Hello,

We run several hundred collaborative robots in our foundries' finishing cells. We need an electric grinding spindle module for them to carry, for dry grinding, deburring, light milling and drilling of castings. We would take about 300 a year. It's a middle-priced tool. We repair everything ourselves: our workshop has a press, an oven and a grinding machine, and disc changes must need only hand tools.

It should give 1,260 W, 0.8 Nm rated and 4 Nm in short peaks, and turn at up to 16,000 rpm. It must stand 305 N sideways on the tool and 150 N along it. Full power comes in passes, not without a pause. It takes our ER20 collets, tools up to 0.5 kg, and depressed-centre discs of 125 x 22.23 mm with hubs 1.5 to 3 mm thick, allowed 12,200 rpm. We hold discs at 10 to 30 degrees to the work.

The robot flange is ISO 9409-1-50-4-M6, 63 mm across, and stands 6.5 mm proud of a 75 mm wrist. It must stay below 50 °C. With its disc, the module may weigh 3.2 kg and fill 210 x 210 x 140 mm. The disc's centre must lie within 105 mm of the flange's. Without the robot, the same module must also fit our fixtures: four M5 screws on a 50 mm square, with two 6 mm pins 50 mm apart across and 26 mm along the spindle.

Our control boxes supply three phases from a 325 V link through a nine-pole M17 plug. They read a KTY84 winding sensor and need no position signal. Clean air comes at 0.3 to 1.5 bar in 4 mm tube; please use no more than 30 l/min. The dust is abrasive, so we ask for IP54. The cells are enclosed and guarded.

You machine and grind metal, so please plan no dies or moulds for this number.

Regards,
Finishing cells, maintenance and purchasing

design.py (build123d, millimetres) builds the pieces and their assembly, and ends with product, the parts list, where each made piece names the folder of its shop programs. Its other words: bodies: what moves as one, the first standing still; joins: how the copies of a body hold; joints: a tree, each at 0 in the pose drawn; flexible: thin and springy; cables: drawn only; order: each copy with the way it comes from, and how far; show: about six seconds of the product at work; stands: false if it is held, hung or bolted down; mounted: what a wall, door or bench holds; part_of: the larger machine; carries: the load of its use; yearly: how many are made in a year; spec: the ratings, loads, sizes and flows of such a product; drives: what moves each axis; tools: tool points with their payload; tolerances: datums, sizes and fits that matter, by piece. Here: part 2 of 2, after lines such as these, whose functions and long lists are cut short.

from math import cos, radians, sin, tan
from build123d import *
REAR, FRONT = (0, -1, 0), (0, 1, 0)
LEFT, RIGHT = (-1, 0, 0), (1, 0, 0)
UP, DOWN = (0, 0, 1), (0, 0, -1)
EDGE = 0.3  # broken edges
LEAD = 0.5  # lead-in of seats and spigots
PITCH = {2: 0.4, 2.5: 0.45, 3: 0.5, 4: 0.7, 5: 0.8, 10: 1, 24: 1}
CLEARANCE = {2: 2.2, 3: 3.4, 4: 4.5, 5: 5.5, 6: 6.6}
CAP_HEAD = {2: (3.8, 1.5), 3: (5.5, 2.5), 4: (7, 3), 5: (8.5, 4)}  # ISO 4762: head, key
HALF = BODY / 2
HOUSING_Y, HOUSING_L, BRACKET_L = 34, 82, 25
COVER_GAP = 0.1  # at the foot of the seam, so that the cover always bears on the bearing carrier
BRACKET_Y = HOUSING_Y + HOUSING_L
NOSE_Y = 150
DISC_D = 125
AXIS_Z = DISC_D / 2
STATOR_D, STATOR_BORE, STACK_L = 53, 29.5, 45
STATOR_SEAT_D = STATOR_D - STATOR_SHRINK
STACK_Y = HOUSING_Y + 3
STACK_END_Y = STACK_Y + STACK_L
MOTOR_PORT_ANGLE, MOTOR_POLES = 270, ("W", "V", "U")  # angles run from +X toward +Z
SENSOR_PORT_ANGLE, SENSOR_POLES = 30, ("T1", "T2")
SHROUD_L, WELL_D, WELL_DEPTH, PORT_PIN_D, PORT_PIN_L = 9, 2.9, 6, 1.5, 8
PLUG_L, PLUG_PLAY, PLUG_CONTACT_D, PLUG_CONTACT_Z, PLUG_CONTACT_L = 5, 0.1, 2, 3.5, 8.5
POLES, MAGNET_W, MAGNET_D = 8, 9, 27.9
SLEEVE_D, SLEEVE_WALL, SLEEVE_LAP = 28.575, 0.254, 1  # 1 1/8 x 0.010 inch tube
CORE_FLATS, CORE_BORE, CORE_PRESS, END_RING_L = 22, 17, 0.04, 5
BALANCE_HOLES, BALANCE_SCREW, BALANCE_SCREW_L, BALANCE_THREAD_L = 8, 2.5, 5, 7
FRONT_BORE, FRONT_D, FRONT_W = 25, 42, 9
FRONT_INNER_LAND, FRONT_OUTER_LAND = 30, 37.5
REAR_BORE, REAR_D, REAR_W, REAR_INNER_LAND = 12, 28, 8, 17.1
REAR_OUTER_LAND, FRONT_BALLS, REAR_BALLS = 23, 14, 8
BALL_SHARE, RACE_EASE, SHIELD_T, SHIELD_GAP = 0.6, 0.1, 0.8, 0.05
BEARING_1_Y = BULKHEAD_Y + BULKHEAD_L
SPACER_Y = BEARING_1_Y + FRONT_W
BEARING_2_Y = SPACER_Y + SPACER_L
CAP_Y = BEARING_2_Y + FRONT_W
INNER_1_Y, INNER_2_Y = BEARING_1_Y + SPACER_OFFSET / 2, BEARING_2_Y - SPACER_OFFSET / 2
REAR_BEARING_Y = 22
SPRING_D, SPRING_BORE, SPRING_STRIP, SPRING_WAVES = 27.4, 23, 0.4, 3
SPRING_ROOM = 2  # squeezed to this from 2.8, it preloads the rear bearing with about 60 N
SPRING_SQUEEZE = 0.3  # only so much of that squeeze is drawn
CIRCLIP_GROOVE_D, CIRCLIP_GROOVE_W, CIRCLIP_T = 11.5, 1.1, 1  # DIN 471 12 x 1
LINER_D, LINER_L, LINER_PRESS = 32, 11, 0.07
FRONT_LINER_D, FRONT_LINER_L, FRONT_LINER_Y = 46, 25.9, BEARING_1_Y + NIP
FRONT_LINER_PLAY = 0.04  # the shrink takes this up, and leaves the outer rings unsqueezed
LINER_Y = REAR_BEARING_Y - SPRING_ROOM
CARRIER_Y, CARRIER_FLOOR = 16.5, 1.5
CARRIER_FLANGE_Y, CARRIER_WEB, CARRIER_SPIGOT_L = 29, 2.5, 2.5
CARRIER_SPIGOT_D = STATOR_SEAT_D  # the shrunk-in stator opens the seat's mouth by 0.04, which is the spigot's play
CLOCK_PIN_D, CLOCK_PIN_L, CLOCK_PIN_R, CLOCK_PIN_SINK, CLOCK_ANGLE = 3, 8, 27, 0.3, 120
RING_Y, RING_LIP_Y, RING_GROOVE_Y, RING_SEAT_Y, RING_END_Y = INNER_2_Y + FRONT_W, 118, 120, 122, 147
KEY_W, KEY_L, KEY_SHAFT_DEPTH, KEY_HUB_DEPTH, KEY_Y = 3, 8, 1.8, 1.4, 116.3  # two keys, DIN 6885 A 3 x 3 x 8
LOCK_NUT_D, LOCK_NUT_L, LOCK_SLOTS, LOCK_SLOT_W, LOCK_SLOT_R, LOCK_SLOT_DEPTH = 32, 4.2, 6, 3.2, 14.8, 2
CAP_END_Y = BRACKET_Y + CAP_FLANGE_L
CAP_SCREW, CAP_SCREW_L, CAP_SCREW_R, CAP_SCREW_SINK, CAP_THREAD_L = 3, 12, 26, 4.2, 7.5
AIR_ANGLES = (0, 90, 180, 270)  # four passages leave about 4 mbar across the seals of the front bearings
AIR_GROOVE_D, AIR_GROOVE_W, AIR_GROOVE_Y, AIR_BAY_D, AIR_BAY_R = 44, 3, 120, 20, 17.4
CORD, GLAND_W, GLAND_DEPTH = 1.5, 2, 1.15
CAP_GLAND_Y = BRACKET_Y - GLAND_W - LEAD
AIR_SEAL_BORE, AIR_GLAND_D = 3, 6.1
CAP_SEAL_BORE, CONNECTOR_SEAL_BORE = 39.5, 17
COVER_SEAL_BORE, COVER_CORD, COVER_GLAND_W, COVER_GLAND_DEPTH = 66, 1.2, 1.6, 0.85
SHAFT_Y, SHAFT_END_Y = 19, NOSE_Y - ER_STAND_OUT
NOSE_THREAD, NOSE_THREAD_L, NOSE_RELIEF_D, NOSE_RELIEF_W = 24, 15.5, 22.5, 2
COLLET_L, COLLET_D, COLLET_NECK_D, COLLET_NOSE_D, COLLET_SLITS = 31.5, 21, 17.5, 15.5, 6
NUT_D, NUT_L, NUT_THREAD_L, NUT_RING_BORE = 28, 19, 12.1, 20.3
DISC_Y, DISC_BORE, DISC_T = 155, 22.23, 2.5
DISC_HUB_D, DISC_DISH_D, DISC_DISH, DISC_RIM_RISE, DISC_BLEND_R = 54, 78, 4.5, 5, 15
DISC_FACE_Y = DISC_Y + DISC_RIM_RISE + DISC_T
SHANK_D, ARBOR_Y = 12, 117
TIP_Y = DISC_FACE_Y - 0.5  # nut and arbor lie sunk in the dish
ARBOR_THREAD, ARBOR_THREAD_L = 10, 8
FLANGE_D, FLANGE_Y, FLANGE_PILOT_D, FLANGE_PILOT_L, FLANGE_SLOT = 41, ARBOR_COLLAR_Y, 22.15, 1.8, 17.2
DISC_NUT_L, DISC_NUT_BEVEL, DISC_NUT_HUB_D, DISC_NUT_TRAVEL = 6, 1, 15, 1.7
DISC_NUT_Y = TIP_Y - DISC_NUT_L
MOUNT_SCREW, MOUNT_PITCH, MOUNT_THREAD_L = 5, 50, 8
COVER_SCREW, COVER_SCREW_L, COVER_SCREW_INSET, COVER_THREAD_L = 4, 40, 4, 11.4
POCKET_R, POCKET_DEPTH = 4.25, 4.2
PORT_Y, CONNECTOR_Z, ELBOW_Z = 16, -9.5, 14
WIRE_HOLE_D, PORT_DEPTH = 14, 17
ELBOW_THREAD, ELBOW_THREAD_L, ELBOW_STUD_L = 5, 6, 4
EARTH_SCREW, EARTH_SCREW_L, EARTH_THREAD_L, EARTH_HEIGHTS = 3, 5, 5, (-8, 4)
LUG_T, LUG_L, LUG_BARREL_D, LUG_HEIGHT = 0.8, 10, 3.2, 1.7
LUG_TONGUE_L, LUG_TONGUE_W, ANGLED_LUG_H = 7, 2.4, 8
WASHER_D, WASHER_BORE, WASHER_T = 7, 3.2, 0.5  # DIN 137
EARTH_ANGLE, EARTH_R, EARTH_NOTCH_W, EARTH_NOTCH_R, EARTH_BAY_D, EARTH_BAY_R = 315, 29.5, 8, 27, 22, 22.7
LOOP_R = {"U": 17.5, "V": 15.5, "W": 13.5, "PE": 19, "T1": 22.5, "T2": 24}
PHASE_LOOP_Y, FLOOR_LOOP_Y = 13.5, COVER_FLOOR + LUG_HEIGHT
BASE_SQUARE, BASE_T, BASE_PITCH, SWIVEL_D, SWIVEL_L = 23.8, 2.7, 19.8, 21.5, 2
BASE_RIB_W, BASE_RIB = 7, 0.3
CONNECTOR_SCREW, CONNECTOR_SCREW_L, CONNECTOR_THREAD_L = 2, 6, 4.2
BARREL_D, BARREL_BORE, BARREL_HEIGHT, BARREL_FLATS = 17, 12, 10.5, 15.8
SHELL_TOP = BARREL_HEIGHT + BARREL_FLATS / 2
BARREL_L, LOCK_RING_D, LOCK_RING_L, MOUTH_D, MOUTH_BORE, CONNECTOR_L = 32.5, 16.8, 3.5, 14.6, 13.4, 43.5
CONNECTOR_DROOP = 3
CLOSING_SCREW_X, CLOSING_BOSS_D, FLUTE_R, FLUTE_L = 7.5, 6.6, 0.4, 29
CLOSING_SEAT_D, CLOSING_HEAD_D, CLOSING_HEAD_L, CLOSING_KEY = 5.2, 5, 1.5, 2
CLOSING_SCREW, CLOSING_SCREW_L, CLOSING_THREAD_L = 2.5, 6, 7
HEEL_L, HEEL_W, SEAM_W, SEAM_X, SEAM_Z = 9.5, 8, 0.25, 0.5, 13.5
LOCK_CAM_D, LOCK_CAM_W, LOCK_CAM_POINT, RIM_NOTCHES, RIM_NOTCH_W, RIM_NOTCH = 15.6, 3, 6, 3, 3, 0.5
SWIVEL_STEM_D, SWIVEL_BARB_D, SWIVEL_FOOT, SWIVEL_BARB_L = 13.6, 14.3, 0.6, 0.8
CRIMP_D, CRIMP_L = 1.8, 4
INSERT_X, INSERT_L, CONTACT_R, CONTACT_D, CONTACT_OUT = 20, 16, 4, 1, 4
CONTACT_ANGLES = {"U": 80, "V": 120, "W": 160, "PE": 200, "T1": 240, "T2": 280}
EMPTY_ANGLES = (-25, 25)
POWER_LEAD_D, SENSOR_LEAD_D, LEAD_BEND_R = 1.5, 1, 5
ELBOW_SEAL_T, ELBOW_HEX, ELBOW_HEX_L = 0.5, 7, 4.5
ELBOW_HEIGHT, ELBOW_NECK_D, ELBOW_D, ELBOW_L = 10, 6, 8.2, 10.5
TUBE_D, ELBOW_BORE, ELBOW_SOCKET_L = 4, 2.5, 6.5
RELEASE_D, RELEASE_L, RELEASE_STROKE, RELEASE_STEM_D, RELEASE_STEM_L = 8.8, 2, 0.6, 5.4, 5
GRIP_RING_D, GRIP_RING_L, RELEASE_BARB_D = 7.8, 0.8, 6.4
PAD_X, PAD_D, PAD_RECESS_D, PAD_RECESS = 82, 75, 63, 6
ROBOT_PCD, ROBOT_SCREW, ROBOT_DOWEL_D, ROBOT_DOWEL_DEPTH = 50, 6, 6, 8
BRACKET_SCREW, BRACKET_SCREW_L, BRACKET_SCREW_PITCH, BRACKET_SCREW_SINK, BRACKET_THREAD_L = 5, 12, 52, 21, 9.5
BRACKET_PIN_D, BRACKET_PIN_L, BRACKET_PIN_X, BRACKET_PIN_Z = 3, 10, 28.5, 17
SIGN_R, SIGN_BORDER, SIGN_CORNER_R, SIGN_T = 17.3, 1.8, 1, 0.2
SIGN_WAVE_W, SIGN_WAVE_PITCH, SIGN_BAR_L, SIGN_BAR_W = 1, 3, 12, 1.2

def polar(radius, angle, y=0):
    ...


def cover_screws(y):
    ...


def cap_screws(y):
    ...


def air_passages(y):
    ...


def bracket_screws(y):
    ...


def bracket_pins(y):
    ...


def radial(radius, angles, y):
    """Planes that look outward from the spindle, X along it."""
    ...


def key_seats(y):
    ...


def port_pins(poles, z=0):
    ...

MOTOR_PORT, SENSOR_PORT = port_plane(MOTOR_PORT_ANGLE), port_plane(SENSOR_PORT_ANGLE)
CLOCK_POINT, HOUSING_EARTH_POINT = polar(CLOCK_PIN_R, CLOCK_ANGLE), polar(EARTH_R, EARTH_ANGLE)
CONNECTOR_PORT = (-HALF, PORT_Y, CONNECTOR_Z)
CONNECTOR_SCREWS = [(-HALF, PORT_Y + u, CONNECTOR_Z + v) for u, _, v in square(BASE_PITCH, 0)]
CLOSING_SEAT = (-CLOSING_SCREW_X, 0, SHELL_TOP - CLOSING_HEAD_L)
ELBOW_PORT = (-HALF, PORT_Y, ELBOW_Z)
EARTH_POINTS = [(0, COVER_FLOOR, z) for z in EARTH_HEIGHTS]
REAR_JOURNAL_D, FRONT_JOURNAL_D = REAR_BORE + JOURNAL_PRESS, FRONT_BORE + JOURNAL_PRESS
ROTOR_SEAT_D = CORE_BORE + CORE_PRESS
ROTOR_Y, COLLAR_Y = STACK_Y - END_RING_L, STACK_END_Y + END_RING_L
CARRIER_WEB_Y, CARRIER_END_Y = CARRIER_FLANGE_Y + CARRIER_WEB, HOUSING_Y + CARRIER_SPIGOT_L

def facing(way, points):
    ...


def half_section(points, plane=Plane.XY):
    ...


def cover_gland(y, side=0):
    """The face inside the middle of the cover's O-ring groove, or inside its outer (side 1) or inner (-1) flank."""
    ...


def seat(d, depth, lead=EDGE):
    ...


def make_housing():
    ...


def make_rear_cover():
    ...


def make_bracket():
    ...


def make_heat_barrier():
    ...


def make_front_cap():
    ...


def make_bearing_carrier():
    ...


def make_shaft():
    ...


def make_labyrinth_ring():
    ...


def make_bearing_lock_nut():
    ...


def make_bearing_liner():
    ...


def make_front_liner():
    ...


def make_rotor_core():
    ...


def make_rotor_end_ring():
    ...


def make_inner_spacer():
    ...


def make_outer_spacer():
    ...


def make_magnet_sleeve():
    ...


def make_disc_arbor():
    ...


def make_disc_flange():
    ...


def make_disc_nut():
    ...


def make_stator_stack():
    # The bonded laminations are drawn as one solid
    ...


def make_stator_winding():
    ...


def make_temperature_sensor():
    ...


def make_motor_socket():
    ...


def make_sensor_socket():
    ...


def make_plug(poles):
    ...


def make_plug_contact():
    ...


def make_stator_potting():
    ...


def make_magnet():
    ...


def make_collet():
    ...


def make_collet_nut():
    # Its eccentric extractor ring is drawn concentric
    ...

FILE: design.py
def make_grinding_disc():
    back = [(DISC_HUB_D, 0), (DISC_DISH_D, DISC_DISH), (DISC_D, DISC_RIM_RISE)]
    face = [(d, y + DISC_T) for d, y in back[::-1]]
    with BuildPart() as disc:
        with BuildSketch() as section:
            add(half_section([(DISC_BORE, EDGE), (DISC_BORE + 2 * EDGE, 0), *back, *face, (DISC_BORE, DISC_T)]))
            fillet(section.vertices().filter_by_position(Axis.X, FLANGE_D / 2, DISC_D / 2 - 1), DISC_BLEND_R)
        revolve(axis=Axis.Y)
    return disc.part


# ---------------------------------------------------------------- bought: connector and air elbow

def along_barrel(x, height=BARREL_HEIGHT):
    return Plane(origin=(x, 0, height), x_dir=(0, 1, 0), z_dir=(1, 0, 0))


def contact_spot(angle):
    return (CONTACT_R * sin(radians(angle)), CONTACT_R * cos(radians(angle)))


def mitred(d, foot, height, length):
    """A round leg that rises from foot to height, and turns along X with a mitred corner."""
    mitre = Plane(origin=(0, 0, height), z_dir=(1, 0, 1))
    with BuildPart() as leg:
        with BuildSketch(Plane.XY.offset(foot)):
            Circle(d / 2)
        extrude(amount=height - foot + d)
        split(bisect_by=mitre, keep=Keep.BOTTOM)
    with BuildPart() as corner:
        with BuildSketch(along_barrel(-d, height)):
            Circle(d / 2)
        extrude(amount=length + d)
        split(bisect_by=mitre, keep=Keep.TOP)
        add(leg.part)
    return corner.part


def swivel_section():
    """The barbed stem by which the shell turns in its flange."""
    barb = SWIVEL_FOOT + SWIVEL_BARB_L
    return half_section([(0, SWIVEL_FOOT), (SWIVEL_BARB_D, SWIVEL_FOOT), (SWIVEL_BARB_D, barb), (SWIVEL_STEM_D, barb),
                         (SWIVEL_STEM_D, BASE_T), (0, BASE_T)], Plane.XZ)


def make_connector_shell():
    top, cam_x = SHELL_TOP, BARREL_L + LOCK_RING_L
    with BuildPart() as cams:  # pointed ramps of the quick lock
        with BuildSketch(along_barrel(cam_x)):
            Circle(LOCK_CAM_D / 2)
        extrude(amount=CONNECTOR_L - cam_x)
        with BuildSketch():
            point_x = (cam_x + CONNECTOR_L) / 2 - 1
            Polygon((cam_x, -LOCK_CAM_W), (point_x, -LOCK_CAM_POINT), (CONNECTOR_L, -LOCK_CAM_W),
                    (CONNECTOR_L, LOCK_CAM_W), (point_x, LOCK_CAM_POINT), (cam_x, LOCK_CAM_W), align=None)
        extrude(amount=2 * BARREL_HEIGHT, mode=Mode.INTERSECT)
    with BuildPart() as heel:  # the barrel runs on over the corner and narrows to the closing screw
        with BuildSketch(along_barrel(0)):
            Circle(BARREL_D / 2 - 0.05)
            Rectangle(BARREL_D, BARREL_HEIGHT - BASE_T - SWIVEL_L, align=(Align.CENTER, Align.MAX))
        extrude(amount=-HEEL_L)
        with BuildSketch():
            side = BARREL_D / 2 - 0.1
            Polygon((0, side), (-HEEL_L / 2, side), (-HEEL_L, HEEL_W / 2), (-HEEL_L, -HEEL_W / 2), (-HEEL_L / 2, -side), (0, -side), align=None)
        extrude(amount=top, mode=Mode.INTERSECT)
    with BuildPart() as seam:  # between the shell's two halves, on both cheeks
        with BuildSketch(Plane.XZ):
            line = [(-HEEL_L, SEAM_Z), (SEAM_X, SEAM_Z), (SEAM_X + BARREL_D / 2, SEAM_Z - BARREL_D / 2)]
            Polygon(*line, *[(x, z + SEAM_W) for x, z in line[::-1]], align=None)
        extrude(amount=BARREL_D / 2, both=True)
        Box(2 * BARREL_L, MOUTH_BORE, 2 * BARREL_L, mode=Mode.SUBTRACT)
    with BuildPart() as shell:
        add(mitred(BARREL_D, 0, BARREL_HEIGHT, BARREL_L))
        add(heel.part)
        add(seam.part, mode=Mode.SUBTRACT)
        with BuildSketch(Plane.XY.offset(top)):  # boss of the closing screw
            with Locations((-CLOSING_SCREW_X / 2, 0)):
                SlotCenterToCenter(CLOSING_SCREW_X, CLOSING_BOSS_D)
        extrude(amount=BASE_T + SWIVEL_L - top)
        split(bisect_by=Plane.XY.offset(top), keep=Keep.BOTTOM)
        split(bisect_by=Plane.XY.offset(BASE_T), keep=Keep.TOP)
        with BuildSketch(Plane.XY.offset(BASE_T)):
            Circle(SWIVEL_D / 2)
        extrude(amount=SWIVEL_L)
        revolve(swivel_section(), Axis.Z)
        with BuildSketch(along_barrel(BARREL_L)):  # locking ring with its two flats
            Circle(LOCK_RING_D / 2)
            Rectangle(BARREL_D, MOUTH_D + 0.4, mode=Mode.INTERSECT)
        extrude(amount=LOCK_RING_L)
        with BuildSketch(along_barrel(BARREL_L)):
            Circle(MOUTH_D / 2)
        extrude(amount=CONNECTOR_L - BARREL_L)
        add(cams.part)
        with BuildSketch(along_barrel(BARREL_L)):  # fine flutes along the barrel
            with PolarLocations(BARREL_D / 2, 2, 5, 340):
                Circle(FLUTE_R)
            with PolarLocations(BARREL_D / 2, 2, 30, 240):
                Circle(FLUTE_R)
        extrude(amount=-FLUTE_L, mode=Mode.SUBTRACT)
        add(mitred(BARREL_BORE, 0, BARREL_HEIGHT, INSERT_X), mode=Mode.SUBTRACT)
        with BuildSketch(along_barrel(INSERT_X)):
            Circle(MOUTH_BORE / 2)
        extrude(amount=CONNECTOR_L, mode=Mode.SUBTRACT)
        with BuildSketch(along_barrel(CONNECTOR_L)):  # notches in the rim
            with PolarLocations(MOUTH_D / 2, RIM_NOTCHES, 15):
                Rectangle(RIM_NOTCH_W, RIM_NOTCH_W)
        extrude(amount=-RIM_NOTCH, mode=Mode.SUBTRACT)
        with Locations((-CLOSING_SCREW_X, 0, top)):
            seat(CLOSING_SEAT_D, CLOSING_HEAD_L)
            Hole(CLOSING_SCREW / 2, CLOSING_HEAD_L + CLOSING_THREAD_L)
        with Locations((BARREL_L - 3.5, 0, top)):  # index dimple
            Hole(1.4, 0.8)
    return shell.part


def make_connector_closing_screw():
    with BuildPart() as screw:
        Cylinder(CLOSING_HEAD_D / 2, CLOSING_HEAD_L, align=(Align.CENTER, Align.CENTER, Align.MIN))
        Cylinder(CLOSING_SCREW / 2, CLOSING_SCREW_L, align=(Align.CENTER, Align.CENTER, Align.MAX))
        with BuildSketch(Plane.XY.offset(CLOSING_HEAD_L)):
            RegularPolygon(CLOSING_KEY / 2, 6, major_radius=False)
        extrude(amount=EDGE - CLOSING_HEAD_L, mode=Mode.SUBTRACT)
    return screw.part


def make_connector_flange():
    with BuildPart() as flange:
        with BuildSketch():
            RectangleRounded(BASE_SQUARE, BASE_SQUARE, (BASE_SQUARE - BASE_PITCH) / 2)
            with PolarLocations(BASE_SQUARE / 2, 4):  # a low rib on each edge
                Rectangle(2 * BASE_RIB, BASE_RIB_W)
        extrude(amount=BASE_T)
        with BuildSketch():  # pilot in the cover
            Circle(WIRE_HOLE_D / 2 - 0.1)
        extrude(amount=-2)
        with BuildSketch():
            Circle(CONNECTOR_SEAL_BORE / 2 + GLAND_W)
            Circle(CONNECTOR_SEAL_BORE / 2, mode=Mode.SUBTRACT)
        extrude(amount=GLAND_DEPTH, mode=Mode.SUBTRACT)
        Hole(BARREL_BORE / 2)
        revolve(swivel_section(), Axis.Z, mode=Mode.SUBTRACT)
        with GridLocations(BASE_PITCH, BASE_PITCH, 2, 2):
            Hole(CLEARANCE[CONNECTOR_SCREW] / 2)
    return flange.part


def make_connector_insert():
    with BuildPart() as insert:
        with BuildSketch(along_barrel(INSERT_X)):
            Circle(MOUTH_BORE / 2)
            with Locations([contact_spot(angle) for angle in CONTACT_ANGLES.values()]):
                Circle(CONTACT_D / 2, mode=Mode.SUBTRACT)
        extrude(amount=INSERT_L)
        with BuildSketch(along_barrel(INSERT_X + INSERT_L)):  # the raised key, round three places without a contact
            with Locations([(0, 0)] + [contact_spot(angle) for angle in EMPTY_ANGLES]):
                Circle(2.5)
                Circle(1.1, mode=Mode.SUBTRACT)
        extrude(amount=CONTACT_OUT)
    return insert.part


def make_connector_contact():
    tip = INSERT_L + CONTACT_OUT
    with BuildPart() as contact:
        revolve(half_section([(0, -CRIMP_L), (CRIMP_D, -CRIMP_L), (CRIMP_D, 0), (CONTACT_D, 0), (CONTACT_D, tip - EDGE),
                              (CONTACT_D / 2, tip), (0, tip)], Plane.XZ), Axis.Z)
    return contact.part


def make_elbow_stud():
    with BuildPart() as stud:
        with BuildSketch(Plane.XY.offset(ELBOW_SEAL_T)):
            RegularPolygon(ELBOW_HEX / 2, 6, major_radius=False)
        extrude(amount=ELBOW_HEX_L)
        chamfer(stud.edges().group_by(Axis.Z)[-1], EDGE)
        with BuildSketch(Plane.XY.offset(ELBOW_SEAL_T)):
            Circle(ELBOW_THREAD / 2)
        extrude(amount=-(ELBOW_SEAL_T + ELBOW_STUD_L))
        Hole(ELBOW_BORE / 2)
    return stud.part


def make_elbow_seal():
    return make_ring(ELBOW_D, ELBOW_THREAD, ELBOW_SEAL_T)


def make_elbow_body():
    foot = ELBOW_SEAL_T + ELBOW_HEX_L
    with BuildPart() as elbow:
        add(mitred(ELBOW_NECK_D, foot, ELBOW_HEIGHT, ELBOW_L))
        with BuildSketch(Plane.XY.offset(foot)):
            Circle(ELBOW_HEX / 2)
        extrude(amount=1.5)
        with BuildSketch(along_barrel(ELBOW_L, ELBOW_HEIGHT)):
            Circle(ELBOW_D / 2)
        extrude(amount=-ELBOW_SOCKET_L)
        with BuildSketch(Plane.XZ):  # rib round the corner
            with Locations((1, ELBOW_HEIGHT)):
                RectangleRounded(ELBOW_NECK_D + 3.6, ELBOW_NECK_D + 1.6, 1)
        extrude(amount=0.6, both=True)
        add(mitred(ELBOW_BORE, 0, ELBOW_HEIGHT, ELBOW_L), mode=Mode.SUBTRACT)
        with BuildSketch(along_barrel(ELBOW_L, ELBOW_HEIGHT)):
            Circle(RELEASE_STEM_D / 2)
        extrude(amount=-RELEASE_STEM_L, mode=Mode.SUBTRACT)
        with BuildSketch(along_barrel(ELBOW_L - RELEASE_STEM_L, ELBOW_HEIGHT)):
            Circle(RELEASE_BARB_D / 2)
        extrude(amount=1, mode=Mode.SUBTRACT)
    return elbow.part


def make_elbow_grip_ring():
    return make_ring(GRIP_RING_D, RELEASE_STEM_D, GRIP_RING_L)


def make_elbow_release_ring():
    back = GRIP_RING_L + RELEASE_STROKE
    with BuildPart() as ring:
        revolve(half_section([(TUBE_D, -RELEASE_STEM_L), (RELEASE_BARB_D, -RELEASE_STEM_L), (RELEASE_BARB_D, 1 - RELEASE_STEM_L),
                              (RELEASE_STEM_D, 1 - RELEASE_STEM_L), (RELEASE_STEM_D, back), (RELEASE_D, back),
                              (RELEASE_D, back + RELEASE_L), (TUBE_D, back + RELEASE_L)], Plane.XZ), Axis.Z)
        fillet(ring.edges().group_by(Axis.Z)[-1], LEAD)
    return ring.part


# ---------------------------------------------------------------- bought: standard parts, along Z

def make_ring(outside, bore, width, broken=None):
    with BuildPart() as ring:
        with BuildSketch():
            Circle(outside / 2)
            Circle(bore / 2, mode=Mode.SUBTRACT)
        extrude(amount=width)
        if broken:
            chamfer([e for e in ring.edges().filter_by(GeomType.CIRCLE) if abs(2 * e.radius - broken) < 0.01], EDGE)
    return ring.part


def make_bearing(bore, inner_land, outer_land, outside, width, balls):
    # The balls and non-contact seals are drawn as one with the outer ring, and the cage is left out
    pitch_r, ball_r = (bore + outside) / 4, BALL_SHARE * (outside - bore) / 4
    with BuildPart() as inner:
        add(make_ring(inner_land, bore, width, broken=bore))
        with Locations((0, 0, width / 2)):
            Torus(pitch_r + RACE_EASE, ball_r + RACE_EASE, mode=Mode.SUBTRACT)
    with BuildPart() as outer:
        add(make_ring(outside, outer_land, width, broken=outside))
        with Locations((0, 0, width / 2)):
            Torus(pitch_r, ball_r - 0.1, mode=Mode.SUBTRACT)
            with PolarLocations(pitch_r, balls, 90):
                Sphere(ball_r - 0.01, rotation=(0, 90, 90))
        with Locations((0, 0, EDGE), (0, 0, width - EDGE - SHIELD_T)):
            add(make_ring(outer_land, inner_land + 2 * SHIELD_GAP, SHIELD_T))
    return inner.part, outer.part


def make_wave_spring():
    rise = (SPRING_ROOM + SPRING_SQUEEZE - SPRING_STRIP) / 2
    with BuildLine() as rims:
        for d in (SPRING_BORE, SPRING_D):
            Spline([(d / 2 * cos(radians(a)), d / 2 * sin(radians(a)), rise * (1 + cos(radians(SPRING_WAVES * a))))
                    for a in range(0, 360, 15)], periodic=True)
    with BuildPart() as spring:
        add(Solid.extrude(Face.make_surface_from_curves(*rims.edges()), (0, 0, SPRING_STRIP)))
    return spring.part


def make_circlip():
    with BuildPart() as clip:
        with BuildSketch():
            with Locations((0, -0.4)):
                Circle(CIRCLIP_GROOVE_D / 2 + 1.4)
            with Locations((0, CIRCLIP_GROOVE_D / 2 + 1)):
                RectangleRounded(7.5, 4, 1.5)
            with Locations((-2.1, CIRCLIP_GROOVE_D / 2 + 1.3), (2.1, CIRCLIP_GROOVE_D / 2 + 1.3)):
                Circle(0.85, mode=Mode.SUBTRACT)
            Circle(CIRCLIP_GROOVE_D / 2, mode=Mode.SUBTRACT)
            Rectangle(1, REAR_BORE, align=(Align.CENTER, Align.MIN), mode=Mode.SUBTRACT)
        extrude(amount=CIRCLIP_T)
    return clip.part


def make_cap_screw(size, length):
    head, key = CAP_HEAD[size]
    with BuildPart() as screw:
        Cylinder(head / 2, size, align=(Align.CENTER, Align.CENTER, Align.MIN))
        Cylinder(size / 2, length, align=(Align.CENTER, Align.CENTER, Align.MAX))
        ends = screw.edges().group_by(Axis.Z)
        chamfer(ends[0] + ends[-1], size / 10)
        with BuildSketch(Plane.XY.offset(size)):
            RegularPolygon(key / 2, 6, major_radius=False)
        extrude(amount=-0.55 * size, mode=Mode.SUBTRACT)
    return screw.part


def make_set_screw(size, length):
    with BuildPart() as screw:
        Cylinder(size / 2, length, align=(Align.CENTER, Align.CENTER, Align.MAX))
        chamfer(screw.edges().group_by(Axis.Z)[0], EDGE)
        with BuildSketch():
            RegularPolygon(size / 4, 6, major_radius=False)
        extrude(amount=-1.2, mode=Mode.SUBTRACT)
    return screw.part


def make_key():
    with BuildPart() as key:
        with BuildSketch():
            SlotOverall(KEY_L, KEY_W)
        extrude(amount=KEY_W)
    return key.part


def make_dowel(d, length):
    with BuildPart() as dowel:
        Cylinder(d / 2, length, align=(Align.CENTER, Align.CENTER, Align.MIN))
        chamfer(dowel.edges().filter_by(GeomType.CIRCLE), d / 10)
    return dowel.part


def make_o_ring(bore, cord):
    with BuildPart() as ring:
        Torus((bore + cord) / 2, cord / 2)
    return ring.part


def make_cover_o_ring():
    path = cover_gland(0).wire()
    with BuildPart() as ring:
        with BuildSketch(Plane(origin=path @ 0, z_dir=path % 0)):
            Circle(COVER_CORD / 2)
        sweep(path=path)
    return ring.part


def sign_section(radius):
    with BuildSketch() as section:
        Polygon(*[(radius * cos(radians(a)), radius * sin(radians(a))) for a in (90, 210, 330)], align=None)
        fillet(section.vertices(), SIGN_CORNER_R)
    return section.sketch


def make_sign_ground():
    with BuildPart() as ground:
        extrude(sign_section(SIGN_R), SIGN_T)
    return ground.part


def make_sign_face():
    wave = [(0.6 * sin(radians(45 * k)), 0.8 * k - 2.5) for k in range(9)]
    with BuildPart() as face:
        with BuildSketch():
            add(sign_section(SIGN_R - 2 * SIGN_BORDER))
            with Locations((-SIGN_WAVE_PITCH, 0), (0, 0), (SIGN_WAVE_PITCH, 0)):  # rising heat
                Polygon(*[(x + SIGN_WAVE_W / 2, y) for x, y in wave], *[(x - SIGN_WAVE_W / 2, y) for x, y in wave[::-1]],
                        align=None, mode=Mode.SUBTRACT)
            with Locations((0, -4.5)):  # the hot surface
                Rectangle(SIGN_BAR_L, SIGN_BAR_W, mode=Mode.SUBTRACT)
        extrude(amount=SIGN_T)
    return face.part


def lug_tongue():
    with BuildSketch() as tongue:
        Circle(EARTH_SCREW)
        Rectangle(LUG_TONGUE_L, LUG_TONGUE_W, align=(Align.MIN, Align.CENTER))
        Circle(CLEARANCE[EARTH_SCREW] / 2, mode=Mode.SUBTRACT)
    return tongue.sketch


def make_earth_lug():
    with BuildPart() as lug:
        extrude(lug_tongue(), LUG_T)
        with Locations(along_barrel(LUG_L / 2, LUG_HEIGHT)):
            add(make_ring(LUG_BARREL_D, POWER_LEAD_D, LUG_L / 2))
    return lug.part


def make_housing_earth_lug():
    with BuildPart() as lug:
        extrude(lug_tongue(), LUG_T)
        with Locations((LUG_TONGUE_L, 0, 0)):
            Box(LUG_T, LUG_TONGUE_W, LUG_L / 2, align=(Align.MAX, Align.CENTER, Align.MIN))
        with Locations((LUG_TONGUE_L - LUG_HEIGHT, 0, ANGLED_LUG_H - LUG_L / 2)):
            add(make_ring(LUG_BARREL_D, POWER_LEAD_D, LUG_L / 2))
    return lug.part


# ---------------------------------------------------------------- places and leads

def station(y):
    """Places a piece that is built along Y."""
    return Pos(0, y, AXIS_Z)


def on_axis(y):
    """Places a standard part, its Z toward the tool."""
    return station(y) * Rot(-90, 0, 0)


def placed(way, points):
    return [station(0) * spot for spot in facing(way, points)]


CONNECTOR_PLACE = station(0) * Plane(origin=CONNECTOR_PORT, x_dir=REAR, z_dir=LEFT).location
SHELL_PLACE = CONNECTOR_PLACE * Rot(0, 0, -CONNECTOR_DROOP)
CONTACT_PLACES = {name: SHELL_PLACE * along_barrel(INSERT_X).location * Pos(*contact_spot(angle)) for name, angle in CONTACT_ANGLES.items()}
ELBOW_PLACE = station(0) * Plane(origin=ELBOW_PORT, x_dir=REAR, z_dir=LEFT).location
RELEASE_PLACE = ELBOW_PLACE * along_barrel(ELBOW_L, ELBOW_HEIGHT).location
LUG_PLACES = [station(0) * Plane(origin=point, x_dir=LEFT, z_dir=FRONT).location for point in EARTH_POINTS]
HOUSING_LUG_PLACE = station(HOUSING_Y) * Plane(origin=HOUSING_EARTH_POINT, x_dir=polar(1, EARTH_ANGLE - 90), z_dir=REAR).location
EARTH_PLACES = [*LUG_PLACES, HOUSING_LUG_PLACE]
SIGN_PLACE = station(HOUSING_Y) * Plane(origin=(-HALF, HOUSING_L / 2, 0), x_dir=REAR, z_dir=LEFT).location
MOTOR_PLUG_PLACE, SENSOR_PLUG_PLACE = (station(STACK_Y) * port.location for port in (MOTOR_PORT, SENSOR_PORT))
PLUG_CONTACT_PLACES = {name: place * Pos(*pin) for place, poles in ((MOTOR_PLUG_PLACE, MOTOR_POLES), (SENSOR_PLUG_PLACE, SENSOR_POLES))
                       for name, pin in zip(poles, port_pins(poles, PLUG_CONTACT_Z))}
# The balancing screws seat on the shaft; their holes and lengths differ from rotor to rotor, and here they cancel
BALANCE_PLACES = [station(y) * spot.location for y in (STACK_END_Y, ROTOR_Y)
                  for spot in radial(ROTOR_SEAT_D / 2 + BALANCE_SCREW_L, (0, 180), END_RING_L / 2)]


def waypoint(place, point, way):
    here = (place * Pos(*point)).position
    return ["frame", list(here), list((place * Pos(*point) * Pos(*way)).position - here)]


def loop(name, y, angles):
    turn = 90 if angles[-1] > angles[0] else -90
    return [waypoint(station(y), polar(LOOP_R[name], angle), polar(1, angle + turn)) for angle in angles]


def lead(name, d, colour):
    """From its contact round the connector's corner and through the cover's wall, to the first earth lug or by a loop to its plug."""
    up, out = contact_spot(CONTACT_ANGLES[name])
    height = BARREL_HEIGHT + out
    way = [waypoint(CONTACT_PLACES[name], (0, 0, -CRIMP_L), DOWN),
           waypoint(SHELL_PLACE, (LEAD_BEND_R - out, up, height), LEFT),
           waypoint(SHELL_PLACE, (-out, up, height - LEAD_BEND_R), DOWN),
           waypoint(SHELL_PLACE, (-out, up, -LEAD_BEND_R), DOWN)]
    if name == "PE":
        way.append(waypoint(LUG_PLACES[0], (LUG_L, 0, LUG_HEIGHT), LEFT))
    else:
        contact = PLUG_CONTACT_PLACES[name]
        if name in MOTOR_POLES:
            way += loop(name, PHASE_LOOP_Y, (165, 90, 15))
            way.append(waypoint(contact, (0, LEAD_BEND_R, contact.position.Y - PHASE_LOOP_Y), REAR))
        else:
            way += loop(name, FLOOR_LOOP_Y, (270, 315, 360))
        way += [waypoint(contact, (0, 0, z), DOWN) for z in (SHROUD_L + PLUG_L - PLUG_CONTACT_Z, PLUG_CONTACT_L)]
    return {"d": d, "finish": f"{colour} plastic", "through": way}


def housing_earth_lead():
    """From the cover's second earth lug in a loop on its floor, and up the bay to the housing's lug."""
    way = [waypoint(LUG_PLACES[1], (LUG_L, 0, LUG_HEIGHT), RIGHT), *loop("PE", FLOOR_LOOP_Y, (130, 65, 0))]
    way += [waypoint(HOUSING_LUG_PLACE, (LUG_TONGUE_L - LUG_HEIGHT, 0, z), DOWN) for z in (ANGLED_LUG_H + LEAD_BEND_R, ANGLED_LUG_H)]
    return {"d": POWER_LEAD_D, "finish": "green plastic", "through": way}


def copies(name, count):
    return [f"{name}-{k + 1}" for k in range(count)]


def put(names, way, travel):
    return {"put": [names] if isinstance(names, str) else names, "from": way, "travel": travel}


def thread(male, size, mouth, way, length):
    """A thread that starts at mouth, on a face that looks along way."""
    return {"male": male, "d": size, "pitch": PITCH[size], "from": mouth, "to": list(Vector(mouth) - Vector(way) * length)}


if __name__ == "__main__":
    front_inner, front_outer = make_bearing(FRONT_BORE, FRONT_INNER_LAND, FRONT_OUTER_LAND, FRONT_D, FRONT_W, FRONT_BALLS)
    rear_inner, rear_outer = make_bearing(REAR_BORE, REAR_INNER_LAND, REAR_OUTER_LAND, REAR_D, REAR_W, REAR_BALLS)
    end_ring, magnet, contact = make_rotor_end_ring(), make_magnet(), make_connector_contact()
    cover_screw = make_cap_screw(COVER_SCREW, COVER_SCREW_L)
    cap_screw = make_cap_screw(CAP_SCREW, CAP_SCREW_L)
    bracket_screw = make_cap_screw(BRACKET_SCREW, BRACKET_SCREW_L)
    connector_screw = make_cap_screw(CONNECTOR_SCREW, CONNECTOR_SCREW_L)
    bracket_dowel = make_dowel(BRACKET_PIN_D, BRACKET_PIN_L)
    earth_lug, earth_washer = make_earth_lug(), make_ring(WASHER_D, WASHER_BORE, WASHER_T)
    earth_screw = make_cap_screw(EARTH_SCREW, EARTH_SCREW_L)
    air_o_ring, key, plug_contact = make_o_ring(AIR_SEAL_BORE, CORD), make_key(), make_plug_contact()
    balancing_screw = make_set_screw(BALANCE_SCREW, BALANCE_SCREW_L)
    assembly = Compound(children=[
        station(HOUSING_Y) * make_housing(),  # Housing-1
        station(0) * make_rear_cover(),  # Rear cover-1
        station(BRACKET_Y) * make_bracket(),  # Bracket-1
        Pos(PAD_X, 0, 0) * station(BRACKET_Y + PAD_RECESS) * make_heat_barrier(),  # Heat barrier-1
        station(CAP_Y) * make_front_cap(),  # Front cap-1
        station(CARRIER_Y) * make_bearing_carrier(),  # Bearing carrier-1
        station(LINER_Y) * make_bearing_liner(),  # Bearing liner-1
        station(FRONT_LINER_Y) * make_front_liner(),  # Front liner-1
        station(STACK_Y) * make_stator_stack(),  # Stator stack-1
        station(STACK_Y) * make_stator_winding(),  # Stator winding-1
        station(STACK_Y) * make_stator_potting(),  # Stator potting-1
        station(STACK_Y) * make_temperature_sensor(),  # Temperature sensor-1
        station(STACK_Y) * make_motor_socket(),  # Motor socket-1
        station(STACK_Y) * make_sensor_socket(),  # Sensor socket-1
        MOTOR_PLUG_PLACE * make_plug(MOTOR_POLES),  # Motor plug-1
        SENSOR_PLUG_PLACE * make_plug(SENSOR_POLES),  # Sensor plug-1
        *[PLUG_CONTACT_PLACES[name] * plug_contact for name in MOTOR_POLES],  # Motor plug contact
        *[PLUG_CONTACT_PLACES[name] * plug_contact for name in SENSOR_POLES],  # Sensor plug contact
        station(SHAFT_Y) * make_shaft(),  # Shaft-1
        station(STACK_Y) * make_rotor_core(),  # Rotor core-1
        *[station(y) * end_ring for y in (STACK_END_Y, ROTOR_Y)],  # Rotor end ring
        *[station(STACK_Y) * Rot(0, pole * 360 / POLES, 0) * magnet for pole in range(POLES)],  # Magnet
        station(STACK_Y - SLEEVE_LAP) * make_magnet_sleeve(),  # Magnet sleeve-1
        *[place * balancing_screw for place in BALANCE_PLACES],  # Balancing screw
        *[on_axis(y) * front_inner for y in (INNER_1_Y, INNER_2_Y)],  # Front bearing inner ring
        *[on_axis(y) * front_outer for y in (BEARING_1_Y, BEARING_2_Y)],  # Front bearing outer ring
        station(INNER_1_Y + FRONT_W) * make_inner_spacer(),  # Inner spacer-1
        station(SPACER_Y) * make_outer_spacer(),  # Outer spacer-1
        station(RING_Y) * make_labyrinth_ring(),  # Labyrinth ring-1
        *[station(0) * spot.location * key for spot in key_seats(KEY_Y)],  # Parallel key
        station(RING_SEAT_Y) * make_bearing_lock_nut(),  # Bearing lock nut-1
        on_axis(REAR_BEARING_Y) * rear_inner,  # Rear bearing inner ring-1
        on_axis(REAR_BEARING_Y) * rear_outer,  # Rear bearing outer ring-1
        on_axis(LINER_Y) * make_wave_spring(),  # Wave spring-1
        on_axis(REAR_BEARING_Y - CIRCLIP_T) * make_circlip(),  # Circlip-1

        station(NOSE_Y - COLLET_L) * make_collet(),  # Collet-1
        station(NOSE_Y - NUT_L) * make_collet_nut(),  # Collet nut-1
        station(ARBOR_Y) * make_disc_arbor(),  # Disc arbor-1
        station(FLANGE_Y) * make_disc_flange(),  # Disc flange-1
        station(DISC_Y) * make_grinding_disc(),  # Grinding disc-1
        station(DISC_NUT_Y) * make_disc_nut(),  # Disc nut-1
        CONNECTOR_PLACE * make_connector_flange(),  # Connector flange-1
        SHELL_PLACE * make_connector_shell(),  # Connector shell-1
        SHELL_PLACE * Pos(*CLOSING_SEAT) * make_connector_closing_screw(),  # Connector closing screw-1
        SHELL_PLACE * make_connector_insert(),  # Connector insert-1
        *[place * contact for place in CONTACT_PLACES.values()],  # Connector contact
        ELBOW_PLACE * make_elbow_stud(),  # Elbow stud-1
        ELBOW_PLACE * make_elbow_seal(),  # Elbow seal-1
        ELBOW_PLACE * make_elbow_body(),  # Elbow body-1
        RELEASE_PLACE * make_elbow_grip_ring(),  # Elbow grip ring-1
        RELEASE_PLACE * make_elbow_release_ring(),  # Elbow release ring-1
        *[place * earth_lug for place in LUG_PLACES],  # Earth lug
        HOUSING_LUG_PLACE * make_housing_earth_lug(),  # Housing earth lug-1
        *[place * Pos(0, 0, LUG_T) * earth_washer for place in EARTH_PLACES],  # Earth washer
        *[place * Pos(0, 0, LUG_T + WASHER_T) * earth_screw for place in EARTH_PLACES],  # Earth screw
        station(HOUSING_Y - (COVER_GAP + COVER_GLAND_DEPTH) / 2) * make_cover_o_ring(),  # Cover O-ring-1
        on_axis(CAP_GLAND_Y + GLAND_W / 2) * make_o_ring(CAP_SEAL_BORE, CORD),  # Cap O-ring-1
        *[place * air_o_ring for place in placed(FRONT, air_passages(BRACKET_Y + GLAND_DEPTH / 2))],  # Air O-ring
        CONNECTOR_PLACE * Pos(0, 0, GLAND_DEPTH / 2) * make_o_ring(CONNECTOR_SEAL_BORE, CORD),  # Connector O-ring-1
        Pos(*CLOCK_POINT) * on_axis(HOUSING_Y + CLOCK_PIN_SINK) * make_dowel(CLOCK_PIN_D, CLOCK_PIN_L),  # Clocking pin-1
        *[place * cover_screw for place in placed(REAR, cover_screws(POCKET_DEPTH))],  # Cover screw
        *[place * cap_screw for place in placed(FRONT, cap_screws(CAP_END_Y - CAP_SCREW_SINK))],  # Cap screw
        *[place * connector_screw for place in placed(LEFT, [(x - BASE_T, y, z) for x, y, z in CONNECTOR_SCREWS])],  # Connector screw
        *[place * bracket_screw for place in placed(FRONT, bracket_screws(BRACKET_Y + BRACKET_L - BRACKET_SCREW_SINK))],  # Bracket screw
        *[place * bracket_dowel for place in placed(FRONT, bracket_pins(BRACKET_Y - BRACKET_PIN_L / 2))],  # Bracket dowel
        SIGN_PLACE * make_sign_ground(),  # Sign ground-1
        SIGN_PLACE * Pos(0, 0, SIGN_T) * make_sign_face(),  # Sign face-1
    ])

ALUMINIUM = "aluminium 6061-T6"
STATOR = "frameless synchronous motor stator 53 x 45, 3-phase 325 V 3.37 A 1260 W, potted, with sockets and KTY84 temperature sensor"
CONNECTOR = "M17 angled swivel flange connector, 9-pin, 630 V 14 A continuous"
MOTOR_PLUG = "keyed latching crimp plug, 3-pole, 1.5 mm contacts, 630 V 20 A"
SENSOR_PLUG = "keyed latching crimp plug, 2-pole, 1.5 mm contacts, gold-plated"
ELBOW = "push-in elbow fitting M5 for 4 mm tube"
SIGN = "self-adhesive hot-surface warning sign ISO 7010 W017, side 30 mm, polyester"
FRONT_BEARING = "ball bearing 61905-2RZ/C3 25x42x9, high-speed grease"
REAR_BEARING = "ball bearing 6001-2RZ/C3 12x28x8, high-speed grease"
STATOR_PARTS = ["Stator stack-1", "Stator winding-1", "Stator potting-1", "Temperature sensor-1", "Motor socket-1", "Sensor socket-1"]
CONNECTOR_HEAD = ["Connector shell-1", "Connector closing screw-1", "Connector insert-1", *copies("Connector contact", len(CONTACT_ANGLES))]
ELBOW_PARTS = ["Elbow stud-1", "Elbow seal-1", "Elbow body-1", "Elbow grip ring-1", "Elbow release ring-1"]
MAGNETS = copies("Magnet", POLES)
# The controller keeps to 12,200 rpm with this disc, and cuts the duty by the winding's sensor so that the housing stays under 86 C
RATED_NM, PEAK_NM, TOP_RPM, RADIAL_N = 0.8, 4, 16000, 305

product = {
    "name": "CV064-ER20 robot grinding spindle module",
    "yearly": 300,
    "part_of": "collaborative robot",
    "stands": False,
    "mounted": ["Bracket-1"],
    "pieces": {
        "Housing": {"folder": "housing", "material": ALUMINIUM, "finish": "anodised aluminium"},
        "Rear cover": {"folder": "rear_cover", "material": ALUMINIUM, "finish": "anodised aluminium"},
        "Bracket": {"folder": "bracket", "material": ALUMINIUM, "finish": "#24252b paint"},
        "Heat barrier": {"folder": "heat_barrier", "material": "phenolic laminate", "finish": "#24252b plastic"},
        "Front cap": {"folder": "front_cap", "material": ALUMINIUM, "finish": "anodised aluminium"},
        "Bearing carrier": {"folder": "bearing_carrier", "material": ALUMINIUM, "finish": "aluminium"},
        "Bearing liner": {"folder": "bearing_liner", "material": "alloy steel 42CrMo4", "finish": "steel"},
        "Front liner": {"folder": "front_liner", "material": "alloy steel 42CrMo4", "finish": "steel"},
        "Shaft": {"folder": "shaft", "material": "case-hardening steel 16MnCr5", "finish": "steel",
                  "threads": [thread(True, NOSE_THREAD, (0, SHAFT_END_Y - SHAFT_Y, 0), FRONT, NOSE_THREAD_L)]},
        "Rotor core": {"folder": "rotor_core", "material": "alloy steel 42CrMo4", "finish": "steel"},
        "Rotor end ring": {"folder": "rotor_end_ring", "material": "stainless steel 303", "finish": "stainless steel"},
        "Magnet sleeve": {"folder": "magnet_sleeve", "material": "stainless steel 304", "finish": "stainless steel"},
        "Inner spacer": {"folder": "inner_spacer", "material": "bearing steel 100Cr6", "finish": "steel"},
        "Outer spacer": {"folder": "outer_spacer", "material": "bearing steel 100Cr6", "finish": "steel"},
        "Labyrinth ring": {"folder": "labyrinth_ring", "material": "alloy steel 42CrMo4", "finish": "blackened steel"},
        "Bearing lock nut": {"folder": "bearing_lock_nut", "material": "alloy steel 42CrMo4", "finish": "blackened steel",
                             "threads": [thread(False, NOSE_THREAD, (0, 0, 0), REAR, LOCK_NUT_L)]},
        "Disc arbor": {"folder": "disc_arbor", "material": "alloy steel 42CrMo4", "finish": "blackened steel",
                       "threads": [thread(True, ARBOR_THREAD, (0, TIP_Y - ARBOR_Y, 0), FRONT, ARBOR_THREAD_L)]},
        "Disc flange": {"folder": "disc_flange", "material": "alloy steel 42CrMo4", "finish": "blackened steel"},
        "Disc nut": {"folder": "disc_nut", "material": "alloy steel 42CrMo4", "finish": "blackened steel",
                     "threads": [thread(False, ARBOR_THREAD, (0, 0, 0), REAR, DISC_NUT_L)]},
        "Stator stack": {"bought": STATOR, "material": "electrical steel", "finish": "steel", "grams": 345},
        "Stator winding": {"bought": STATOR, "material": "copper", "finish": "copper", "grams": 145},
        "Stator potting": {"bought": STATOR, "material": "epoxy", "finish": "#b5654f plastic", "grams": 30},
        "Temperature sensor": {"bought": STATOR, "material": "glass", "finish": "black plastic", "grams": 0.02},
        "Motor socket": {"bought": STATOR, "material": "PPS-GF40", "finish": "black plastic", "grams": 0.7},
        "Sensor socket": {"bought": STATOR, "material": "PPS-GF40", "finish": "black plastic", "grams": 0.5},
        "Motor plug": {"bought": MOTOR_PLUG, "material": "PBT-GF30 V0", "finish": "white plastic", "grams": 0.5},
        "Motor plug contact": {"bought": MOTOR_PLUG, "material": "phosphor bronze", "finish": "gold", "grams": 0.15},
        "Sensor plug": {"bought": SENSOR_PLUG, "material": "PBT-GF30 V0", "finish": "white plastic", "grams": 0.3},
        "Sensor plug contact": {"bought": SENSOR_PLUG, "material": "phosphor bronze", "finish": "gold", "grams": 0.15},
        "Magnet": {"bought": "NdFeB N42UH bread-loaf magnet 45 x 9 x 2.9", "material": "NdFeB", "finish": "nickel", "grams": 8},
        "Front bearing inner ring": {"bought": FRONT_BEARING, "material": "bearing steel 100Cr6", "finish": "steel", "grams": 13},
        "Front bearing outer ring": {"bought": FRONT_BEARING, "material": "bearing steel 100Cr6", "finish": "steel", "grams": 30},
        "Rear bearing inner ring": {"bought": REAR_BEARING, "material": "bearing steel 100Cr6", "finish": "steel", "grams": 6},
        "Rear bearing outer ring": {"bought": REAR_BEARING, "material": "bearing steel 100Cr6", "finish": "steel", "grams": 16},
        "Wave spring": {"bought": "wave spring washer 27.4 x 23 x 0.4 for a 28 mm bearing, free height 2.8", "material": "spring steel",
                        "finish": "blackened steel", "grams": 0.6, "flexible": True},
        "Circlip": {"bought": "circlip DIN 471 12 x 1", "material": "spring steel", "finish": "blackened steel", "grams": 0.5, "flexible": True},
        "Collet": {"bought": "ER20 spring collet 12-11 mm, ISO 15488", "material": "spring steel", "finish": "steel", "grams": 32},
        "Collet nut": {"bought": "ER20 mini clamping nut M24x1, balanced", "material": "steel", "finish": "blackened steel", "grams": 30,
                       "threads": [thread(False, NOSE_THREAD, (0, 0, 0), REAR, NUT_THREAD_L)]},
        "Grinding disc": {"bought": "grinding disc 125 x 22.23, depressed centre, 12200 rpm", "material": "abrasive on glass fibre",
                          "finish": "#0b3fa0 paint", "grams": 95},
        "Connector flange": {"bought": CONNECTOR, "material": "zinc", "finish": "nickel", "grams": 7},
        "Connector shell": {"bought": CONNECTOR, "material": "zinc", "finish": "nickel", "grams": 40,
                            "threads": [thread(False, CLOSING_SCREW, CLOSING_SEAT, UP, CLOSING_THREAD_L)]},
        "Connector closing screw": {"bought": CONNECTOR, "material": "steel", "finish": "zinc steel", "grams": 0.4,
                                    "threads": [thread(True, CLOSING_SCREW, (0, 0, 0), UP, CLOSING_SCREW_L)]},
        "Connector insert": {"bought": CONNECTOR, "material": "PA6 V0", "finish": "#e8701a plastic", "grams": 3},
        "Connector contact": {"bought": CONNECTOR, "material": "brass", "finish": "gold", "grams": 0.2},
        "Elbow stud": {"bought": ELBOW, "material": "brass", "finish": "nickel", "grams": 2,
                       "threads": [thread(True, ELBOW_THREAD, (0, 0, 0), UP, ELBOW_STUD_L)]},
        "Elbow seal": {"bought": ELBOW, "material": "PA6", "finish": "black plastic", "grams": 0.02},
        "Elbow body": {"bought": ELBOW, "material": "PBT", "finish": "black plastic", "grams": 0.8},
        "Elbow grip ring": {"bought": ELBOW, "material": "stainless steel 304", "finish": "stainless steel", "grams": 0.15},
        "Elbow release ring": {"bought": ELBOW, "material": "acetal (POM)", "finish": "#1497e0 plastic", "grams": 0.2},
        "Earth lug": {"bought": "crimp ring terminal M3, 1 mm2", "material": "copper", "finish": "tin", "grams": 0.5},
        "Housing earth lug": {"bought": "angled crimp ring terminal M3, 1 mm2", "material": "copper", "finish": "tin", "grams": 0.5},
        "Earth washer": {"bought": f"DIN137 M{EARTH_SCREW}", "finish": "zinc steel"},
        "Earth screw": {"bought": f"ISO4762 M{EARTH_SCREW}x{EARTH_SCREW_L}", "finish": "zinc steel"},
        "Cover O-ring": {"bought": f"O-ring {COVER_SEAL_BORE} x {COVER_CORD}", "material": "rubber FKM", "finish": "black rubber"},
        "Cap O-ring": {"bought": f"ORING {CAP_SEAL_BORE}x{CORD}", "material": "rubber FKM"},
        "Air O-ring": {"bought": f"ORING {AIR_SEAL_BORE}x{CORD}", "material": "rubber FKM"},
        "Connector O-ring": {"bought": f"ORING {CONNECTOR_SEAL_BORE}x{CORD}", "material": "rubber FKM"},
        "Balancing screw": {"bought": f"ISO4026 M{BALANCE_SCREW}x{BALANCE_SCREW_L}"},
        "Parallel key": {"bought": f"parallel key DIN 6885 A {KEY_W}x{KEY_W}x{KEY_L}", "material": "steel C45", "finish": "steel", "grams": 0.5},
        "Clocking pin": {"bought": f"ISO2338 {CLOCK_PIN_D}x{CLOCK_PIN_L}"},
        "Cover screw": {"bought": f"ISO4762 M{COVER_SCREW}x{COVER_SCREW_L}", "finish": "zinc steel"},
        "Cap screw": {"bought": f"ISO4762 M{CAP_SCREW}x{CAP_SCREW_L}", "finish": "zinc steel"},
        "Connector screw": {"bought": f"ISO4762 M{CONNECTOR_SCREW}x{CONNECTOR_SCREW_L}", "finish": "zinc steel"},
        "Bracket screw": {"bought": f"ISO4762 M{BRACKET_SCREW}x{BRACKET_SCREW_L}", "finish": "zinc steel"},
        "Bracket dowel": {"bought": f"ISO2338 {BRACKET_PIN_D}x{BRACKET_PIN_L}"},
        "Sign ground": {"bought": SIGN, "material": "PET", "finish": "black plastic", "grams": 0.1},
        "Sign face": {"bought": SIGN, "material": "PET", "finish": "#f5c400 plastic", "grams": 0.06},
    },
    "bodies": {
        "frame": ["Bracket-1", "Housing-1"],
        "rotor": ["Shaft-1", "Rotor core-1", *copies("Rotor end ring", 2), *MAGNETS, "Magnet sleeve-1",
                  *copies("Front bearing inner ring", 2), "Inner spacer-1", "Labyrinth ring-1", "Rear bearing inner ring-1", "Circlip-1",
                  *copies("Balancing screw", len(BALANCE_PLACES)), *copies("Parallel key", 2), "Bearing lock nut-1",
                  "Collet-1", "Collet nut-1", "Disc arbor-1", "Disc flange-1", "Grinding disc-1", "Disc nut-1"],
    },
    "joins": [
        ["Stator stack-1", "Housing-1", "press"],  # a shrink fit: coated with epoxy, it drops into the housing at 130 C
        ["Front liner-1", "Housing-1", "press"],  # it drops in at the same heat
        ["Bearing liner-1", "Bearing carrier-1", "press"],
        ["Heat barrier-1", "Bracket-1", "glue"],
        ["Sign ground-1", "Housing-1", "glue"],
        ["Sign face-1", "Sign ground-1", "glue"],
        *[[piece, "Shaft-1", "press"] for piece in ("Rotor core-1", *copies("Front bearing inner ring", 2), "Rear bearing inner ring-1")],
        *[[ring, "Shaft-1", "glue"] for ring in copies("Rotor end ring", 2)],
        *[[pole, "Rotor core-1", "glue"] for pole in MAGNETS],
        *[["Magnet sleeve-1", piece, "glue"] for piece in (*copies("Rotor end ring", 2), *MAGNETS)],
        ["Motor plug-1", "Motor socket-1", "snap"],
        ["Sensor plug-1", "Sensor socket-1", "snap"],
        ["Collet-1", "Collet nut-1", "snap"],
        ["Collet-1", "Disc arbor-1", "clamp"],
        ["Connector shell-1", "Connector flange-1", "snap"],
        ["Connector insert-1", "Connector shell-1", "press"],
        *[[pin, "Connector insert-1", "press"] for pin in copies("Connector contact", len(CONTACT_ANGLES))],
    ],
    "joints": [{"name": "spindle", "type": "hinge", "on": "frame", "moves": "rotor", "at": [0, SPACER_Y, AXIS_Z], "axis": FRONT}],
    "drives": [{"joint": "spindle", "by": ["Stator stack-1", "Rotor core-1"], "rated": RATED_NM, "peak": PEAK_NM,
                "speed": TOP_RPM * 6, "brake": False}],
    "tools": [{"on": "Disc arbor-1", "at": [0, DISC_FACE_Y, AXIS_Z], "payload_kg": 0.5}],
    # Supply: three phases from the 325 V link of the separate, sensorless control box; 3.37 A rated, and 17 A for the
    # 2 s that the winding bears, which warm a contact of the M17 connector by about 10 K, far less than its steady 14 A do.
    # Motor: that box's inverter, by contacts U, V, W, three 0.75 mm2 PTFE leads and the motor plug to the winding.
    # Temperature sensor: that box's 2 mA measuring input, by contacts T1, T2, two 0.25 mm2 PTFE leads and the sensor plug.
    # Earth: contact PE and a 0.75 mm2 lead to the first lug on the cover's bare floor; from the second lug another
    # to the lug on the housing's bare rear face. The stator stack is shrunk into the housing's bare bore.
    # The robot's stop circuit acts on the control box, which brakes into its resistor and then removes torque.
    # This version has no board, brake, encoder or fan. Overcurrent protection and the guarding of the disc lie outside it.
    "cables": [lead("U", POWER_LEAD_D, "brown"), lead("V", POWER_LEAD_D, "black"), lead("W", POWER_LEAD_D, "grey"),
               lead("PE", POWER_LEAD_D, "green"), lead("T1", SENSOR_LEAD_D, "red"), lead("T2", SENSOR_LEAD_D, "white"),
               housing_earth_lead()],
    "order": [
        {"put": ["Housing-1"]},
        put("Clocking pin-1", REAR, 15),
        put("Front liner-1", FRONT, 30),
        put(STATOR_PARTS, REAR, 60),
        {"group": "cap", "steps": [
            {"put": ["Front cap-1"]},
            put(["Cap O-ring-1", *copies("Air O-ring", len(AIR_ANGLES))], REAR, 10)]},
        {"group": "rotor", "steps": [
            {"put": ["Shaft-1"]},
            put("Rotor end ring-1", REAR, 70),
            put("Rotor core-1", REAR, 70),
            *[put(pole, polar(1, -k * 360 / POLES), 10) for k, pole in enumerate(MAGNETS)],  # each opposite one of like weight
            put("Rotor end ring-2", REAR, 25),
            put("Magnet sleeve-1", REAR, 70),
            put(["Rear bearing inner ring-1", "Rear bearing outer ring-1"], REAR, 15),
            put("Circlip-1", REAR, 8),
            put(["Front bearing inner ring-1", "Front bearing outer ring-1"], FRONT, 55),
            put(["Inner spacer-1", "Outer spacer-1"], FRONT, 45),
            put(["Front bearing inner ring-2", "Front bearing outer ring-2"], FRONT, 40),
            put("Parallel key-1", RIGHT, 15),
            put("Parallel key-2", LEFT, 15),
            put("@cap", FRONT, 30),
            put("Labyrinth ring-1", FRONT, 30),
            put("Bearing lock nut-1", FRONT, 30),
            # The rotor is balanced on its own bearings to ISO 21940 G2.5, 0.5 g mm in the plane of each end ring
            put(["Balancing screw-1", "Balancing screw-3"], RIGHT, 25),
            put(["Balancing screw-2", "Balancing screw-4"], LEFT, 25)]},
        put("@rotor", FRONT, 105),  # into the housing warmed to 60 C
        put(copies("Cap screw", 4), FRONT, 35),
        {"group": "carrier", "steps": [
            {"put": ["Bearing carrier-1"]},
            put("Bearing liner-1", FRONT, 20),
            put("Wave spring-1", FRONT, 20)]},
        put("@carrier", REAR, 25),
        {"group": "cover", "steps": [
            {"put": ["Rear cover-1"]},
            put(copies("Earth lug", 2), FRONT, 30),
            put(copies("Earth washer", 2), FRONT, 30),
            put(copies("Earth screw", 2), FRONT, 35),
            put("Connector O-ring-1", LEFT, 10),
            put(ELBOW_PARTS, LEFT, 15),
            put("Connector flange-1", LEFT, 20),
            put(copies("Connector screw", 4), LEFT, 25),
            # Shell and leads come on the flange, and the shell swivels aside for the screws
            put(CONNECTOR_HEAD, LEFT, 25),
            put("Cover O-ring-1", FRONT, 10)]},
        # The wired cover is held beside the housing while its lug and its plugs go on
        put("Housing earth lug-1", REAR, 25),
        put("Earth washer-3", REAR, 25),
        put("Earth screw-3", REAR, 25),
        put(["Motor plug-1", *copies("Motor plug contact", len(MOTOR_POLES))], REAR, 15),
        put(["Sensor plug-1", *copies("Sensor plug contact", len(SENSOR_POLES))], REAR, 15),
        put("@cover", REAR, 25),
        put(copies("Cover screw", 4), REAR, 50),
        put(["Sign ground-1", "Sign face-1"], LEFT, 15),
        put(copies("Bracket dowel", 2), FRONT, 40),
        {"group": "bracket", "steps": [{"put": ["Bracket-1"]}, put("Heat barrier-1", REAR, 15)]},
        put("@bracket", FRONT, 35),
        put(copies("Bracket screw", 4), FRONT, 40),
        {"group": "chuck", "steps": [{"put": ["Collet nut-1"]}, put("Collet-1", REAR, 25)]},  # it is tilted in under the ring
        put("@chuck", FRONT, 30),
        put("Disc arbor-1", FRONT, 40),
        put("Disc flange-1", FRONT, 25),
        put("Grinding disc-1", FRONT, 20),
        put("Disc nut-1", FRONT, 15),
    ],
    "show": [{"move": {"spindle": 360}, "seconds": 1.5}, {"move": {"spindle": 3240}, "seconds": 3.5, "steady": True},
             {"move": {"spindle": 3600}, "seconds": 1}],
    # Front liner and stator stay tight in the warm housing, and the carrier's spigot keeps the rear bearing in line with the front pair
    "tolerances": {
        "Housing": {"features": [{"at": [FRONT_LINER_D / 2, HOUSING_L - FRONT_LINER_L / 2, 0], "size": "JS7"},
                                 {"at": [STATOR_SEAT_D / 2, STACK_L / 2, 0], "size": "JS7"}]},
        "Front liner": {"features": [{"at": [(FRONT_LINER_D + LINER_PRESS) / 2, FRONT_LINER_L / 2, 0], "size": "js6"},
                                     {"at": [(FRONT_D + FRONT_LINER_PLAY) / 2, FRONT_LINER_L / 2, 0], "size": "H6"}]},
        "Bearing carrier": {"features": [{"at": [CARRIER_SPIGOT_D / 2, CARRIER_END_Y - CARRIER_Y - CARRIER_SPIGOT_L / 2, 0], "size": "js6"}]},
        # The recess, masked from paint, always goes over the robot's flange of the same size
        "Bracket": {"features": [{"at": [PAD_X + PAD_RECESS_D / 2, PAD_RECESS / 2, 0], "size": "H7"}]},
        "Shaft": {"features": [{"at": [0, SPACER_Y - SHAFT_Y, FRONT_JOURNAL_D / 2], "size": "js5"},
                               {"at": [0, REAR_BEARING_Y + REAR_W / 2 - SHAFT_Y, REAR_JOURNAL_D / 2], "size": "js5"}]},
    },
    "carries": [{"on": ["Disc arbor-1"], "newtons": RADIAL_N}],
    "spec": {
        "grams": 2800,
        "size": [DISC_D / 2 + PAD_X + PAD_D / 2, DISC_FACE_Y + CONNECTOR_L - PORT_Y, DISC_D],
        "volts": 325, "watts": 1260, "ip": 54,
        "mates": [["Bracket-1", f"PCD {ROBOT_PCD}"], ["Housing-1", f"M{MOUNT_SCREW}"]],
        "loads": [{"joint": "spindle", "newton_metres": PEAK_NM}],
        # Sealing air: elbow, orifice, wiring room, carrier windows, motor gap, drilled passages, ring groove, labyrinth.
        "flows": [{"of": "air", "bar": 1.5, "in": list(RELEASE_PLACE.position), "out": [0, AIR_GROOVE_Y + AIR_GROOVE_W / 2, AXIS_Z + AIR_GROOVE_D / 2]}],
    },
}
